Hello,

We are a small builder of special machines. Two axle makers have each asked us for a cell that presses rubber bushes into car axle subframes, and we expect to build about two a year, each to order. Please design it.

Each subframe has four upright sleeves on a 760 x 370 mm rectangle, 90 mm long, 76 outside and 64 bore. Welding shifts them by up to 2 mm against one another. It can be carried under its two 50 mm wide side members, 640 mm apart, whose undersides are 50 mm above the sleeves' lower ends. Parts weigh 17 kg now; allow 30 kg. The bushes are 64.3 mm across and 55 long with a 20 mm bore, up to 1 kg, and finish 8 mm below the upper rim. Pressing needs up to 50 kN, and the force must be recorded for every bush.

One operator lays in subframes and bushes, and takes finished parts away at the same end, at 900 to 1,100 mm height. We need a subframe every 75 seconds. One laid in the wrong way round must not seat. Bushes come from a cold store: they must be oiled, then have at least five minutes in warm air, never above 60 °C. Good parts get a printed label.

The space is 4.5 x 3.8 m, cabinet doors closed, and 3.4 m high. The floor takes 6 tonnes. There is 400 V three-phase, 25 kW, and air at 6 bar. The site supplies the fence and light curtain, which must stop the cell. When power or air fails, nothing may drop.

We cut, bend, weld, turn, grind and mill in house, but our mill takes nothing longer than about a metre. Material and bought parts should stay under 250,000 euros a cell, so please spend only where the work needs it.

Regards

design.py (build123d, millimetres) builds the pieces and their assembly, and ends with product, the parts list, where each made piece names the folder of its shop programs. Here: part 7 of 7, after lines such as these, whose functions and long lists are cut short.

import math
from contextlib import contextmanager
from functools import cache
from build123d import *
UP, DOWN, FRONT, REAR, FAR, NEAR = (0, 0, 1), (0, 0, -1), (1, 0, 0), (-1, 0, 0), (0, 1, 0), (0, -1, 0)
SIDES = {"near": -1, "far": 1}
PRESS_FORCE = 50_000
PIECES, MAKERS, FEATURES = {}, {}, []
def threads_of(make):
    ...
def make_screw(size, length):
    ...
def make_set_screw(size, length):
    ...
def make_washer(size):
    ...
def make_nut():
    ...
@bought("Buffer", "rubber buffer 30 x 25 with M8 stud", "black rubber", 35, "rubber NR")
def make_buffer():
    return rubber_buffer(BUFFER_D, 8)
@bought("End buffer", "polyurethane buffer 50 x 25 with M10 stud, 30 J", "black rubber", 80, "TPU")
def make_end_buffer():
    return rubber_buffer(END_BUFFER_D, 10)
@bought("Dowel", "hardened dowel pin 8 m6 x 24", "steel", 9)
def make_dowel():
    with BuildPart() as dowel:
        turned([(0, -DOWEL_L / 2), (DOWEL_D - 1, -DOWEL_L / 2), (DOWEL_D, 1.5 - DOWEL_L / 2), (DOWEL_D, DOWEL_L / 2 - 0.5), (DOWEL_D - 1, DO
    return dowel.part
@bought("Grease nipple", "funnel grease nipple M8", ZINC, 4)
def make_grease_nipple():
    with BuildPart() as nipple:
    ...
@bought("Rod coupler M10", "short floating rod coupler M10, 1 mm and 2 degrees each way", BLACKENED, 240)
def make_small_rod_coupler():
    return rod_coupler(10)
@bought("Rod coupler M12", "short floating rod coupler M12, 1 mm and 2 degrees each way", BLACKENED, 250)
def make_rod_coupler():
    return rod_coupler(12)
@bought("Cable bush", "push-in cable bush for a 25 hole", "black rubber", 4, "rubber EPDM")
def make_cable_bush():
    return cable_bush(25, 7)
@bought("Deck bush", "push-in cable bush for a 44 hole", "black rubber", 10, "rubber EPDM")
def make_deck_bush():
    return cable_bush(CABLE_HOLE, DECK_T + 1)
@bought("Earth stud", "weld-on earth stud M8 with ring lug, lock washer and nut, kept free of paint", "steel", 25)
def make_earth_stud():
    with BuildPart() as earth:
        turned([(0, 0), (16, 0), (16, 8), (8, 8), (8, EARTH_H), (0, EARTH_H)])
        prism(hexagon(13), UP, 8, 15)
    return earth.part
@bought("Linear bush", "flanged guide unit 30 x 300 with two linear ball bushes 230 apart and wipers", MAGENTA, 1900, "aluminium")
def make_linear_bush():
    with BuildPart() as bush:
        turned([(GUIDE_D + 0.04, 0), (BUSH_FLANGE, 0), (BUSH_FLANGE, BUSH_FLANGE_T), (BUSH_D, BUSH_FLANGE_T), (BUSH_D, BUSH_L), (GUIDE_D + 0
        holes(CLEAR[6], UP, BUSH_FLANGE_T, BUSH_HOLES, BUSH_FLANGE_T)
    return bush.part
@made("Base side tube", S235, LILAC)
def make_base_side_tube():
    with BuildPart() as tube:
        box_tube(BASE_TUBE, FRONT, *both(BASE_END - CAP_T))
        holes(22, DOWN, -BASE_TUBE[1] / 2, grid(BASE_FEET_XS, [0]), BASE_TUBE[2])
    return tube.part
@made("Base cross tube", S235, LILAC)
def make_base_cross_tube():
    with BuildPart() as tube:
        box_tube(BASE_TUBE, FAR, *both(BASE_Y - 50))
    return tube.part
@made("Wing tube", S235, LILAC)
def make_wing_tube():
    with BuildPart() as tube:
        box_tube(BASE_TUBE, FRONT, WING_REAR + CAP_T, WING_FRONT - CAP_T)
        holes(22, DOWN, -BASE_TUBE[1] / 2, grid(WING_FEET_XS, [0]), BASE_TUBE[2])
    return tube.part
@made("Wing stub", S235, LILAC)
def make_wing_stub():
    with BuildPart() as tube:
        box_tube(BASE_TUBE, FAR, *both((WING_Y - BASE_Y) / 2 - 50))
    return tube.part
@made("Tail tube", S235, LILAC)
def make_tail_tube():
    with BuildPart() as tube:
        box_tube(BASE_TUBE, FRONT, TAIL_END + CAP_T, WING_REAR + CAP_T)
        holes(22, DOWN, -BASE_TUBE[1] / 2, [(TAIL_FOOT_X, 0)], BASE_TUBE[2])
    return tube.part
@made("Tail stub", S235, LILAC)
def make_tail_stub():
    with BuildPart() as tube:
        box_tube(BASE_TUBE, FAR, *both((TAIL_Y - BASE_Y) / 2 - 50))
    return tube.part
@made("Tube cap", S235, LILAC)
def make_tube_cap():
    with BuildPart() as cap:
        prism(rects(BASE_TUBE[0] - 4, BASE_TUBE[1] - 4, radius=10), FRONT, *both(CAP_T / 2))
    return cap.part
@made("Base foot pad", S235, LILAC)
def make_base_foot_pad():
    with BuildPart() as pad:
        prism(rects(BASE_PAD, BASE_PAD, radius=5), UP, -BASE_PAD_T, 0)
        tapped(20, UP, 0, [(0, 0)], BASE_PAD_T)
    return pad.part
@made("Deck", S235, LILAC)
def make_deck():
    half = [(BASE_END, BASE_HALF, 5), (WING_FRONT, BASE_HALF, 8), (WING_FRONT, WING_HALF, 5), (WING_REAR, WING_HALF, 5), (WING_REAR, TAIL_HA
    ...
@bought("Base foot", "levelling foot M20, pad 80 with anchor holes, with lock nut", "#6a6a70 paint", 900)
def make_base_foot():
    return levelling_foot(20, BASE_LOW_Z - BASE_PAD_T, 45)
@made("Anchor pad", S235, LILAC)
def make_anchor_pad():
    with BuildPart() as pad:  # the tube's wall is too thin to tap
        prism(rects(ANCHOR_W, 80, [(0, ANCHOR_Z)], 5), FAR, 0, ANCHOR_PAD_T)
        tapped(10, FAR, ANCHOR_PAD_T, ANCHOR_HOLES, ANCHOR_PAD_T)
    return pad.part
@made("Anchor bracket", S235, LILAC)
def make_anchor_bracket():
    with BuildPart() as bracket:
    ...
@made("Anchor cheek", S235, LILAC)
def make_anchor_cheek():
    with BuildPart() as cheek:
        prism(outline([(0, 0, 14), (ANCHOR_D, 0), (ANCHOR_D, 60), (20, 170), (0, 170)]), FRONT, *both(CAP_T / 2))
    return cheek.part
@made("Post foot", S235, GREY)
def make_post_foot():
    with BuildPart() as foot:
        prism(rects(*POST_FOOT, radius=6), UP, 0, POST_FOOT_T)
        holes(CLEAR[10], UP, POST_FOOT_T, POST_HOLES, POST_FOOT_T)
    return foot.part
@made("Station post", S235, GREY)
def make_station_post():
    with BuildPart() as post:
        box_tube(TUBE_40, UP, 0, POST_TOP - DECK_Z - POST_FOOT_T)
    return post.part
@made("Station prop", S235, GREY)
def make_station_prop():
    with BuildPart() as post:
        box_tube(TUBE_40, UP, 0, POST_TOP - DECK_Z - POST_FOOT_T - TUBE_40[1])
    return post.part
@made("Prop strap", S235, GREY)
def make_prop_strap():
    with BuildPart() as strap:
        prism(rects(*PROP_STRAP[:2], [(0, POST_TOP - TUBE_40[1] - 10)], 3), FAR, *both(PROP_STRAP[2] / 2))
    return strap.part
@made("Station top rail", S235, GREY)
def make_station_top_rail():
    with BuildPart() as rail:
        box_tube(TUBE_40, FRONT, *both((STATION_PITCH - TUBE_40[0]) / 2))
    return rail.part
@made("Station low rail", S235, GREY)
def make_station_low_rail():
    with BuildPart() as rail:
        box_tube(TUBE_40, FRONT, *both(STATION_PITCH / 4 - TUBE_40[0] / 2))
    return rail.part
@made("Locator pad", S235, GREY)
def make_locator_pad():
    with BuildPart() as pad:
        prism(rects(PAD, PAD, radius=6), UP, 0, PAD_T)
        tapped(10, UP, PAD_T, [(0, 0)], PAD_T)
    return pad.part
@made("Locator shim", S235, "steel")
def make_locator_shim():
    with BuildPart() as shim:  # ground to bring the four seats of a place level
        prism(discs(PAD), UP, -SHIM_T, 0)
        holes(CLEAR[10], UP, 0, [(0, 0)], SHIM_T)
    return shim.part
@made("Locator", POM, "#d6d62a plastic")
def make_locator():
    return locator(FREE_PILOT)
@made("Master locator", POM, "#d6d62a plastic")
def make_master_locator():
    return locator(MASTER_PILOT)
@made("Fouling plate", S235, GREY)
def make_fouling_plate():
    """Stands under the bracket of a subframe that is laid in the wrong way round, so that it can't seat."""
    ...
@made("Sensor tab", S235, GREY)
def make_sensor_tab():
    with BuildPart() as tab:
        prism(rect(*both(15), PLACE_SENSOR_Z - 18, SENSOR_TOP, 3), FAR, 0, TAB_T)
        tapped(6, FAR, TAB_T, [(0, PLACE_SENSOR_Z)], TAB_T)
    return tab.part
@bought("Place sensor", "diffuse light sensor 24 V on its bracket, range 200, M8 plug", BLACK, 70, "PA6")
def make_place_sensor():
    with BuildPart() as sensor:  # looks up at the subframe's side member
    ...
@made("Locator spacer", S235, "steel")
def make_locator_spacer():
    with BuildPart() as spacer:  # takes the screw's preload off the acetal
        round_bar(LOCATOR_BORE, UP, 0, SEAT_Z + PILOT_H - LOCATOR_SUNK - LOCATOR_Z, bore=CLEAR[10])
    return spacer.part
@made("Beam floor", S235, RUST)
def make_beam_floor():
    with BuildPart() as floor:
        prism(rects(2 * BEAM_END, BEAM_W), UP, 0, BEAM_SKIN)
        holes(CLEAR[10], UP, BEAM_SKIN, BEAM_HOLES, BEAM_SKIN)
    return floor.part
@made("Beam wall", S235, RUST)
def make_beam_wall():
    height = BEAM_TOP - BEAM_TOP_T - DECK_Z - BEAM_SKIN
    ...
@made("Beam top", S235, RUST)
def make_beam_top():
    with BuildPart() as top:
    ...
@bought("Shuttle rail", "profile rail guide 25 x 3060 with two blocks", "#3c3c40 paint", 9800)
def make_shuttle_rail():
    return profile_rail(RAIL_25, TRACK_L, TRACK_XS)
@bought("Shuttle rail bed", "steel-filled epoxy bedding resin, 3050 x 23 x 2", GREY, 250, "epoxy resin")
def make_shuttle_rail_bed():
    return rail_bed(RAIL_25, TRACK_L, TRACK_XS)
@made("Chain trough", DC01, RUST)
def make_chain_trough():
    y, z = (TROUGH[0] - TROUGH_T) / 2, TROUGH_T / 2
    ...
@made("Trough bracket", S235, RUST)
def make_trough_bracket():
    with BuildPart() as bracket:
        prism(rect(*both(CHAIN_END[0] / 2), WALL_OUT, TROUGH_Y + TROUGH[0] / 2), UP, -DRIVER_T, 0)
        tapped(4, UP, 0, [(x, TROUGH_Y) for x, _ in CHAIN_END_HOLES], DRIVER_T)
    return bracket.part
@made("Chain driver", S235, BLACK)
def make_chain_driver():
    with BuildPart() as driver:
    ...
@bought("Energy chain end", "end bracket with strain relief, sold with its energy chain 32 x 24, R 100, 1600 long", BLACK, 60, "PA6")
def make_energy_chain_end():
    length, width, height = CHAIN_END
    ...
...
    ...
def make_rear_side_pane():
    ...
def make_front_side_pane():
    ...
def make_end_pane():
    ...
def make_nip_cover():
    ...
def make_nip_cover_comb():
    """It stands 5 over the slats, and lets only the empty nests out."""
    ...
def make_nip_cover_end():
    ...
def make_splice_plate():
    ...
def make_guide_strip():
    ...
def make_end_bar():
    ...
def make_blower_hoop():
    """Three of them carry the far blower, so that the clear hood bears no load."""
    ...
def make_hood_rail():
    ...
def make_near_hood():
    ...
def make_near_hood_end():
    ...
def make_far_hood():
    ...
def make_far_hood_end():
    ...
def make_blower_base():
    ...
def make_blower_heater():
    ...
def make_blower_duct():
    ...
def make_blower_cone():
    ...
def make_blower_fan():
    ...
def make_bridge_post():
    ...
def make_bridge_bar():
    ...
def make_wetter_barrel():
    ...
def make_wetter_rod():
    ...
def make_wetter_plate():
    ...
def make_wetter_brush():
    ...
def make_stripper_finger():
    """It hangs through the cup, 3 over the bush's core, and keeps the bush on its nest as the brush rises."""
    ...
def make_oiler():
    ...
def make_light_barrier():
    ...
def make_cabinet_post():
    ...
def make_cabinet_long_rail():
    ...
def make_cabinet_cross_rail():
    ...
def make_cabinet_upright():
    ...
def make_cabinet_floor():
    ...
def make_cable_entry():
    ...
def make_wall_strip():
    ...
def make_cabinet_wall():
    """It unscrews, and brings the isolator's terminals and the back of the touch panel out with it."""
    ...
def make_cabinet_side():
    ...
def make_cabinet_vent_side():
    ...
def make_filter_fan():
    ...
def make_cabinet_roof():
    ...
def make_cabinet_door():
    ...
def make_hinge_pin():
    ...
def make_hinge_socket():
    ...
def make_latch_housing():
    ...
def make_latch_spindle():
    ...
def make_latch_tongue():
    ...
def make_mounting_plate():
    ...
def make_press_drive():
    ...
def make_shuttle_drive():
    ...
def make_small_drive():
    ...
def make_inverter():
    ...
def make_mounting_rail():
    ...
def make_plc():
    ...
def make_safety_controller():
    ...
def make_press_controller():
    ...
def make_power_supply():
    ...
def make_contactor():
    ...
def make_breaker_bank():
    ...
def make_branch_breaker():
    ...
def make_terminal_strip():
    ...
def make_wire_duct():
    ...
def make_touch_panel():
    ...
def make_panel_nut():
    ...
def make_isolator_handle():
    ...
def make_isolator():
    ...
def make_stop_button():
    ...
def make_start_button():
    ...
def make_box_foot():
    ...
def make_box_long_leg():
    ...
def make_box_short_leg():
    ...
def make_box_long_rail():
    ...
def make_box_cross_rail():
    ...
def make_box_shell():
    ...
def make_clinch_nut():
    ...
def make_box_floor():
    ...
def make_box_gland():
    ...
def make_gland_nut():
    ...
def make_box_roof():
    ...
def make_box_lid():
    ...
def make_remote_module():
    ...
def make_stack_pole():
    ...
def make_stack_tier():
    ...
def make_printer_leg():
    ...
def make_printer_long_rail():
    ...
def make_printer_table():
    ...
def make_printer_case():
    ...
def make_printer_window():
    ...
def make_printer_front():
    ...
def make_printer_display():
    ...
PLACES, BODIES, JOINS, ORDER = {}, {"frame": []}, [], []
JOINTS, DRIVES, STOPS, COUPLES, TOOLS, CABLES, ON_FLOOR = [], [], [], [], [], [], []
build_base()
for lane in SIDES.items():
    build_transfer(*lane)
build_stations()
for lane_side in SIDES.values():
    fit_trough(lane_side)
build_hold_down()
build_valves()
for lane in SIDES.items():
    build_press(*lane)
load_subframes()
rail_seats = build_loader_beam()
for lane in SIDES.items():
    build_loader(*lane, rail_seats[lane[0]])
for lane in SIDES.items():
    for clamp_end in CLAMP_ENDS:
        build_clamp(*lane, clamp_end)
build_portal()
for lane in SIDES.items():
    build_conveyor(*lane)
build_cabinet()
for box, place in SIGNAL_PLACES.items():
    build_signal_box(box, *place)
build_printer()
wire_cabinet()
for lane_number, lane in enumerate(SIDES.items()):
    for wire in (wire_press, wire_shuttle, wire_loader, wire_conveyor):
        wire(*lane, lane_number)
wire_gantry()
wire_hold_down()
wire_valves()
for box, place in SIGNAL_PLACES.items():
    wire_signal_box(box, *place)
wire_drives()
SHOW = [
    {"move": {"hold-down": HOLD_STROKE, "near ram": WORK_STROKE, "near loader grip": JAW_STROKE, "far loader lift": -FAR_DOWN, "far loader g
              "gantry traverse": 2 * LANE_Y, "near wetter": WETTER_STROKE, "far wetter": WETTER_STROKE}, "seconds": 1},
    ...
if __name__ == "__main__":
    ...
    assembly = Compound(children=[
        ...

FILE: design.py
        *[at * make_column_cap() for at in PLACES["Column cap"]],  # Column cap
        *[at * make_head_gusset() for at in PLACES["Head gusset"]],  # Head gusset
        *[at * make_portal_beam() for at in PLACES["Portal beam"]],  # Portal beam
        *[at * make_portal_rail_seat() for at in PLACES["Portal rail seat"]],  # Portal rail seat
        *[at * make_portal_flange() for at in PLACES["Portal flange"]],  # Portal flange
        *[at * make_gantry_rail_bed() for at in PLACES["Gantry rail bed"]],  # Gantry rail bed
        *[at * make_block_20() for at in PLACES["Gantry block"]],  # Gantry block
        *[at * make_gantry_rail() for at in PLACES["Gantry rail"]],  # Gantry rail
        *[at * make_gantry_rack() for at in PLACES["Gantry rack"]],  # Gantry rack
        *[at * make_gantry_stop() for at in PLACES["Gantry stop"]],  # Gantry stop
        *[at * make_head_plate() for at in PLACES["Head plate"]],  # Head plate
        *[at * make_head_shelf() for at in PLACES["Head shelf"]],  # Head shelf
        *[at * make_head_shelf_gusset() for at in PLACES["Head shelf gusset"]],  # Head shelf gusset
        *[at * make_gantry_motor() for at in PLACES["Gantry motor"]],  # Gantry motor
        *[at * make_gantry_motor_shaft() for at in PLACES["Gantry motor shaft"]],  # Gantry motor shaft
        *[at * make_gantry_pinion() for at in PLACES["Gantry pinion"]],  # Gantry pinion
        *[at * make_gantry_lift_barrel() for at in PLACES["Gantry lift barrel"]],  # Gantry lift barrel
        *[at * make_gantry_lift_rod() for at in PLACES["Gantry lift rod"]],  # Gantry lift rod
        *[at * make_head_bush() for at in PLACES["Head bush"]],  # Head bush
        *[at * make_gripper_spider() for at in PLACES["Gripper spider"]],  # Gripper spider
        *[at * make_yoke_post() for at in PLACES["Yoke post"]],  # Yoke post
        *[at * make_gripper_yoke() for at in PLACES["Gripper yoke"]],  # Gripper yoke
        *[at * make_gripper_cone() for at in PLACES["Gripper cone"]],  # Gripper cone
        *[at * make_gripper_pad() for at in PLACES["Gripper pad"]],  # Gripper pad
        *[at * make_hook_barrel() for at in PLACES["Hook barrel"]],  # Hook barrel
        *[at * make_hook_rod() for at in PLACES["Hook rod"]],  # Hook rod
        *[at * make_subframe_side() for at in PLACES["Held subframe side"]],  # Held subframe side
        *[at * make_subframe_tube() for at in PLACES["Held subframe tube"]],  # Held subframe tube
        *[at * make_subframe_cross_member() for at in PLACES["Held subframe cross member"]],  # Held subframe cross member
        *[at * make_subframe_bracket() for at in PLACES["Held subframe bracket"]],  # Held subframe bracket
        *[at * make_gripper_hook() for at in PLACES["Gripper hook"]],  # Gripper hook
        *[at * make_head_guide_rod() for at in PLACES["Head guide rod"]],  # Head guide rod
        *[at * make_rod_collar() for at in PLACES["Rod collar"]],  # Rod collar
        *[at * make_conveyor_leg() for at in PLACES["Conveyor leg"]],  # Conveyor leg
        *[at * make_leg_pad() for at in PLACES["Leg pad"]],  # Leg pad
        *[at * make_stand_cross_rail() for at in PLACES["Stand cross rail"]],  # Stand cross rail
        *[at * make_stand_long_rail() for at in PLACES["Stand long rail"]],  # Stand long rail
        *[at * make_conveyor_side() for at in PLACES["Conveyor side"]],  # Conveyor side
        *[at * make_drip_pan() for at in PLACES["Drip pan"]],  # Drip pan
        *[at * make_pan_end() for at in PLACES["Pan end"]],  # Pan end
        *[at * make_drain_plug() for at in PLACES["Drain plug"]],  # Drain plug
        *[at * make_conveyor_tie() for at in PLACES["Conveyor tie"]],  # Conveyor tie
        *[at * make_chain_guide() for at in PLACES["Chain guide"]],  # Chain guide
        *[at * make_wear_strip() for at in PLACES["Wear strip"]],  # Wear strip
        *[at * make_index_switch() for at in PLACES["Index switch"]],  # Index switch
        *[at * make_gearmotor_plate() for at in PLACES["Gearmotor plate"]],  # Gearmotor plate
        *[at * make_jack_block() for at in PLACES["Jack block"]],  # Jack block
        *[at * make_leg_foot() for at in PLACES["Leg foot"]],  # Leg foot
        *[at * make_head_shaft() for at in PLACES["Head shaft"]],  # Head shaft
        *[at * make_shaft_key() for at in PLACES["Shaft key"]],  # Shaft key
        *[at * make_chain_sprocket() for at in PLACES["Chain sprocket"]],  # Chain sprocket
        *[at * make_bearing_housing() for at in PLACES["Bearing housing"]],  # Bearing housing
        *[at * make_bearing_insert() for at in PLACES["Bearing insert"]],  # Bearing insert
        *[at * make_nut() for at in PLACES["Nut M12"]],  # Nut M12
        *[at * make_tail_shaft() for at in PLACES["Tail shaft"]],  # Tail shaft
        *[at * make_conveyor_gearmotor() for at in PLACES["Conveyor gearmotor"]],  # Conveyor gearmotor
        *[at * make_conveyor_gearmotor_shaft() for at in PLACES["Conveyor gearmotor shaft"]],  # Conveyor gearmotor shaft
        *[at * make_slat_chain() for at in PLACES["Slat chain"]],  # Slat chain
        *[at * make_slat() for at in PLACES["Slat"]],  # Slat
        *[at * make_nest() for at in PLACES["Nest"]],  # Nest
        *[at * make_return_rail() for at in PLACES["Return rail"]],  # Return rail
        *[at * make_rear_side_pane() for at in PLACES["Rear side pane"]],  # Rear side pane
        *[at * make_front_side_pane() for at in PLACES["Front side pane"]],  # Front side pane
        *[at * make_pane_sleeve() for at in PLACES["Pane sleeve M6"]],  # Pane sleeve M6
        *[at * make_guard_spacer() for at in PLACES["Guard spacer"]],  # Guard spacer
        *[at * make_drive_sprocket() for at in PLACES["Drive sprocket"]],  # Drive sprocket
        *[at * make_drive_chain() for at in PLACES["Drive chain"]],  # Drive chain
        *[at * make_guide_strip() for at in PLACES["Guide strip"]],  # Guide strip
        *[at * make_splice_plate() for at in PLACES["Splice plate"]],  # Splice plate
        *[at * make_hood_rail() for at in PLACES["Hood rail"]],  # Hood rail
        *[at * make_bridge_post() for at in PLACES["Bridge post"]],  # Bridge post
        *[at * make_light_barrier() for at in PLACES["Light barrier"]],  # Light barrier
        *[at * make_end_pane() for at in PLACES["End pane"]],  # End pane
        *[at * make_small_pane_sleeve() for at in PLACES["Pane sleeve M5"]],  # Pane sleeve M5
        *[at * make_end_bar() for at in PLACES["End bar"]],  # End bar
        *[at * make_nip_cover() for at in PLACES["Nip cover"]],  # Nip cover
        *[at * make_nip_cover_comb() for at in PLACES["Nip cover comb"]],  # Nip cover comb
        *[at * make_nip_cover_end() for at in PLACES["Nip cover end"]],  # Nip cover end
        *[at * make_chain_guard() for at in PLACES["Chain guard"]],  # Chain guard
        *[at * make_chain_guard_end() for at in PLACES["Chain guard end"]],  # Chain guard end
        *[at * make_axle_bush() for at in PLACES["Axle bush"]],  # Axle bush
        *[at * make_near_hood() for at in PLACES["Near hood"]],  # Near hood
        *[at * make_near_hood_end() for at in PLACES["Near hood end"]],  # Near hood end
        *[at * make_blower_base() for at in PLACES["Blower base"]],  # Blower base
        *[at * make_blower_heater() for at in PLACES["Blower heater"]],  # Blower heater
        *[at * make_blower_duct() for at in PLACES["Blower duct"]],  # Blower duct
        *[at * make_blower_cone() for at in PLACES["Blower cone"]],  # Blower cone
        *[at * make_blower_fan() for at in PLACES["Blower fan"]],  # Blower fan
        *[at * make_bridge_bar() for at in PLACES["Bridge bar"]],  # Bridge bar
        *[at * make_oiler() for at in PLACES["Oiler"]],  # Oiler
        *[at * make_wetter_barrel() for at in PLACES["Wetter barrel"]],  # Wetter barrel
        *[at * make_wetter_rod() for at in PLACES["Wetter rod"]],  # Wetter rod
        *[at * make_wetter_plate() for at in PLACES["Wetter plate"]],  # Wetter plate
        *[at * make_wetter_brush() for at in PLACES["Wetter brush"]],  # Wetter brush
        *[at * make_stripper_finger() for at in PLACES["Stripper finger"]],  # Stripper finger
        *[at * make_far_hood() for at in PLACES["Far hood"]],  # Far hood
        *[at * make_far_hood_end() for at in PLACES["Far hood end"]],  # Far hood end
        *[at * make_blower_hoop() for at in PLACES["Blower hoop"]],  # Blower hoop
        *[at * make_cabinet_post() for at in PLACES["Cabinet post"]],  # Cabinet post
        *[at * make_cabinet_long_rail() for at in PLACES["Cabinet long rail"]],  # Cabinet long rail
        *[at * make_cabinet_cross_rail() for at in PLACES["Cabinet cross rail"]],  # Cabinet cross rail
        *[at * make_cabinet_floor() for at in PLACES["Cabinet floor"]],  # Cabinet floor
        *[at * make_wall_strip() for at in PLACES["Wall strip"]],  # Wall strip
        *[at * make_cabinet_upright() for at in PLACES["Cabinet upright"]],  # Cabinet upright
        *[at * make_cabinet_vent_side() for at in PLACES["Cabinet vent side"]],  # Cabinet vent side
        *[at * make_cabinet_side() for at in PLACES["Cabinet side"]],  # Cabinet side
        *[at * make_cabinet_roof() for at in PLACES["Cabinet roof"]],  # Cabinet roof
        *[at * make_cable_entry() for at in PLACES["Cable entry"]],  # Cable entry
        *[at * make_filter_fan() for at in PLACES["Filter fan"]],  # Filter fan
        *[at * make_cabinet_wall() for at in PLACES["Cabinet wall"]],  # Cabinet wall
        *[at * make_touch_panel() for at in PLACES["Touch panel"]],  # Touch panel
        *[at * make_isolator_handle() for at in PLACES["Isolator handle"]],  # Isolator handle
        *[at * make_isolator() for at in PLACES["Isolator"]],  # Isolator
        *[at * make_mounting_plate() for at in PLACES["Mounting plate"]],  # Mounting plate
        *[at * make_press_drive() for at in PLACES["Press drive"]],  # Press drive
        *[at * make_shuttle_drive() for at in PLACES["Shuttle drive"]],  # Shuttle drive
        *[at * make_small_drive() for at in PLACES["Small drive"]],  # Small drive
        *[at * make_mounting_rail() for at in PLACES["Mounting rail"]],  # Mounting rail
        *[at * make_wire_duct() for at in PLACES["Wire duct"]],  # Wire duct
        *[at * make_plc() for at in PLACES["PLC"]],  # PLC
        *[at * make_safety_controller() for at in PLACES["Safety controller"]],  # Safety controller
        *[at * make_press_controller() for at in PLACES["Press controller"]],  # Press controller
        *[at * make_power_supply() for at in PLACES["Power supply"]],  # Power supply
        *[at * make_contactor() for at in PLACES["Contactor"]],  # Contactor
        *[at * make_breaker_bank() for at in PLACES["Breaker bank"]],  # Breaker bank
        *[at * make_branch_breaker() for at in PLACES["Branch breaker"]],  # Branch breaker
        *[at * make_terminal_strip() for at in PLACES["Terminal strip"]],  # Terminal strip
        *[at * make_inverter() for at in PLACES["Inverter"]],  # Inverter
        *[at * make_cabinet_door() for at in PLACES["Cabinet door"]],  # Cabinet door
        *[at * make_latch_housing() for at in PLACES["Latch housing"]],  # Latch housing
        *[at * make_latch_spindle() for at in PLACES["Latch spindle"]],  # Latch spindle
        *[at * make_panel_nut() for at in PLACES["Panel nut"]],  # Panel nut
        *[at * make_latch_tongue() for at in PLACES["Latch tongue"]],  # Latch tongue
        *[at * make_hinge_pin() for at in PLACES["Hinge pin"]],  # Hinge pin
        *[at * make_hinge_socket() for at in PLACES["Hinge socket"]],  # Hinge socket
        *[at * make_box_foot() for at in PLACES["Box foot"]],  # Box foot
        *[at * make_box_long_leg() for at in PLACES["Box long leg"]],  # Box long leg
        *[at * make_box_short_leg() for at in PLACES["Box short leg"]],  # Box short leg
        *[at * make_box_long_rail() for at in PLACES["Box long rail"]],  # Box long rail
        *[at * make_box_cross_rail() for at in PLACES["Box cross rail"]],  # Box cross rail
        *[at * make_box_floor() for at in PLACES["Box floor"]],  # Box floor
        *[at * make_box_shell() for at in PLACES["Box shell"]],  # Box shell
        *[at * make_clinch_nut() for at in PLACES["Clinch nut"]],  # Clinch nut
        *[at * make_box_roof() for at in PLACES["Box roof"]],  # Box roof
        *[at * make_box_gland() for at in PLACES["Box gland"]],  # Box gland
        *[at * make_gland_nut() for at in PLACES["Gland nut"]],  # Gland nut
        *[at * make_remote_module() for at in PLACES["Remote module"]],  # Remote module
        *[at * make_stack_pole() for at in PLACES["Stack pole"]],  # Stack pole
        *[at * make_stack_tier() for at in PLACES["Buzzer tier"]],  # Buzzer tier
        *[at * make_stack_tier() for at in PLACES["Green tier"]],  # Green tier
        *[at * make_stack_tier() for at in PLACES["Yellow tier"]],  # Yellow tier
        *[at * make_stack_tier() for at in PLACES["Red tier"]],  # Red tier
        *[at * make_box_lid() for at in PLACES["Box lid"]],  # Box lid
        *[at * make_stop_button() for at in PLACES["Stop button"]],  # Stop button
        *[at * make_start_button() for at in PLACES["Start button"]],  # Start button
        *[at * make_printer_leg() for at in PLACES["Printer leg"]],  # Printer leg
        *[at * make_leg_pad() for at in PLACES["Printer leg pad"]],  # Printer leg pad
        *[at * make_stand_cross_rail() for at in PLACES["Printer short rail"]],  # Printer short rail
        *[at * make_printer_long_rail() for at in PLACES["Printer long rail"]],  # Printer long rail
        *[at * make_printer_table() for at in PLACES["Printer table"]],  # Printer table
        *[at * make_printer_case() for at in PLACES["Printer case"]],  # Printer case
        *[at * make_printer_window() for at in PLACES["Printer window"]],  # Printer window
        *[at * make_printer_front() for at in PLACES["Printer front"]],  # Printer front
        *[at * make_printer_display() for at in PLACES["Printer display"]],  # Printer display
        *[at * make_screw(4, 8) for at in PLACES["Screw M4x8"]],  # Screw M4x8
        *[at * make_screw(4, 10) for at in PLACES["Screw M4x10"]],  # Screw M4x10
        *[at * make_screw(4, 12) for at in PLACES["Screw M4x12"]],  # Screw M4x12
        *[at * make_screw(5, 6) for at in PLACES["Screw M5x6"]],  # Screw M5x6
        *[at * make_set_screw(5, 8) for at in PLACES["Set screw M5x8"]],  # Set screw M5x8
        *[at * make_screw(5, 8) for at in PLACES["Screw M5x8"]],  # Screw M5x8
        *[at * make_screw(5, 10) for at in PLACES["Screw M5x10"]],  # Screw M5x10
        *[at * make_screw(5, 12) for at in PLACES["Screw M5x12"]],  # Screw M5x12
        *[at * make_screw(5, 16) for at in PLACES["Screw M5x16"]],  # Screw M5x16
        *[at * make_screw(5, 20) for at in PLACES["Screw M5x20"]],  # Screw M5x20
        *[at * make_screw(5, 25) for at in PLACES["Screw M5x25"]],  # Screw M5x25
        *[at * make_screw(5, 30) for at in PLACES["Screw M5x30"]],  # Screw M5x30
        *[at * make_screw(5, 40) for at in PLACES["Screw M5x40"]],  # Screw M5x40
        *[at * make_washer(6) for at in PLACES["Washer M6"]],  # Washer M6
        *[at * make_set_screw(6, 6) for at in PLACES["Set screw M6x6"]],  # Set screw M6x6
        *[at * make_set_screw(6, 10) for at in PLACES["Set screw M6x10"]],  # Set screw M6x10
        *[at * make_screw(6, 12) for at in PLACES["Screw M6x12"]],  # Screw M6x12

        *[at * make_screw(6, 16) for at in PLACES["Screw M6x16"]],  # Screw M6x16
        *[at * make_screw(6, 20) for at in PLACES["Screw M6x20"]],  # Screw M6x20
        *[at * make_screw(6, 25) for at in PLACES["Screw M6x25"]],  # Screw M6x25
        *[at * make_screw(6, 35) for at in PLACES["Screw M6x35"]],  # Screw M6x35
        *[at * make_screw(6, 40) for at in PLACES["Screw M6x40"]],  # Screw M6x40
        *[at * make_screw(6, 45) for at in PLACES["Screw M6x45"]],  # Screw M6x45
        *[at * make_screw(6, 50) for at in PLACES["Screw M6x50"]],  # Screw M6x50
        *[at * make_screw(6, 55) for at in PLACES["Screw M6x55"]],  # Screw M6x55
        *[at * make_washer(8) for at in PLACES["Washer M8"]],  # Washer M8
        *[at * make_set_screw(8, 10) for at in PLACES["Set screw M8x10"]],  # Set screw M8x10
        *[at * make_set_screw(8, 12) for at in PLACES["Set screw M8x12"]],  # Set screw M8x12
        *[at * make_screw(8, 16) for at in PLACES["Screw M8x16"]],  # Screw M8x16
        *[at * make_screw(8, 20) for at in PLACES["Screw M8x20"]],  # Screw M8x20
        *[at * make_screw(8, 25) for at in PLACES["Screw M8x25"]],  # Screw M8x25
        *[at * make_screw(8, 30) for at in PLACES["Screw M8x30"]],  # Screw M8x30
        *[at * make_screw(8, 35) for at in PLACES["Screw M8x35"]],  # Screw M8x35
        *[at * make_screw(8, 65) for at in PLACES["Screw M8x65"]],  # Screw M8x65
        *[at * make_washer(10) for at in PLACES["Washer M10"]],  # Washer M10
        *[at * make_screw(10, 16) for at in PLACES["Screw M10x16"]],  # Screw M10x16
        *[at * make_screw(10, 20) for at in PLACES["Screw M10x20"]],  # Screw M10x20
        *[at * make_screw(10, 25) for at in PLACES["Screw M10x25"]],  # Screw M10x25
        *[at * make_screw(10, 30) for at in PLACES["Screw M10x30"]],  # Screw M10x30
        *[at * make_screw(10, 35) for at in PLACES["Screw M10x35"]],  # Screw M10x35
        *[at * make_screw(10, 45) for at in PLACES["Screw M10x45"]],  # Screw M10x45
        *[at * make_screw(10, 55) for at in PLACES["Screw M10x55"]],  # Screw M10x55
        *[at * make_screw(10, 60) for at in PLACES["Screw M10x60"]],  # Screw M10x60
        *[at * make_screw(10, 80) for at in PLACES["Screw M10x80"]],  # Screw M10x80
        *[at * make_screw(10, 150) for at in PLACES["Screw M10x150"]],  # Screw M10x150
        *[at * make_washer(12) for at in PLACES["Washer M12"]],  # Washer M12
        *[at * make_screw(12, 25) for at in PLACES["Screw M12x25"]],  # Screw M12x25
        *[at * make_screw(12, 30) for at in PLACES["Screw M12x30"]],  # Screw M12x30
        *[at * make_screw(12, 35) for at in PLACES["Screw M12x35"]],  # Screw M12x35
        *[at * make_screw(12, 45) for at in PLACES["Screw M12x45"]],  # Screw M12x45
        *[at * make_screw(12, 60) for at in PLACES["Screw M12x60"]],  # Screw M12x60
        *[at * make_screw(12, 110) for at in PLACES["Screw M12x110"]],  # Screw M12x110
    ])

    product = {
        "name": "Bush-pressing cell for car axle subframes",
        "yearly": 2,
        "pieces": {name: {**PIECES[name], **({"threads": threads_of(MAKERS[name])} if name in MAKERS and threads_of(MAKERS[name]) else {})} for name in PLACES},
        "bodies": BODIES,
        "joins": JOINS,
        "joints": JOINTS,
        "drives": DRIVES,
        "stops": STOPS,
        "couples": COUPLES,
        "tools": TOOLS,
        "tolerances": {"together": [["Anvil plate", "Frame table"]] + [["Tow foot", f"{lane.title()} loader carriage"] for lane in SIDES]},
        "cables": CABLES,
        "order": ORDER,
        "show": SHOW,
        "stands": False,
        "mounted": ON_FLOOR,  # the base is anchored by its four brackets as well
        "spec": {
            "grams": 5_300_000,
            "volts": 400,
            "watts": 25_000,
            "hot": {f"Blower {piece}-{k}": 50 for piece in ("base", "heater") for k in (1, 2)},  # their casings and air; the element inside isn't drawn
            "loads": [{"on": f"{lane.title()} {piece}-1", "newtons": PRESS_FORCE, "way": way} for lane in SIDES for piece, way in (("anvil", DOWN), ("press tool", UP))],
        },
    }
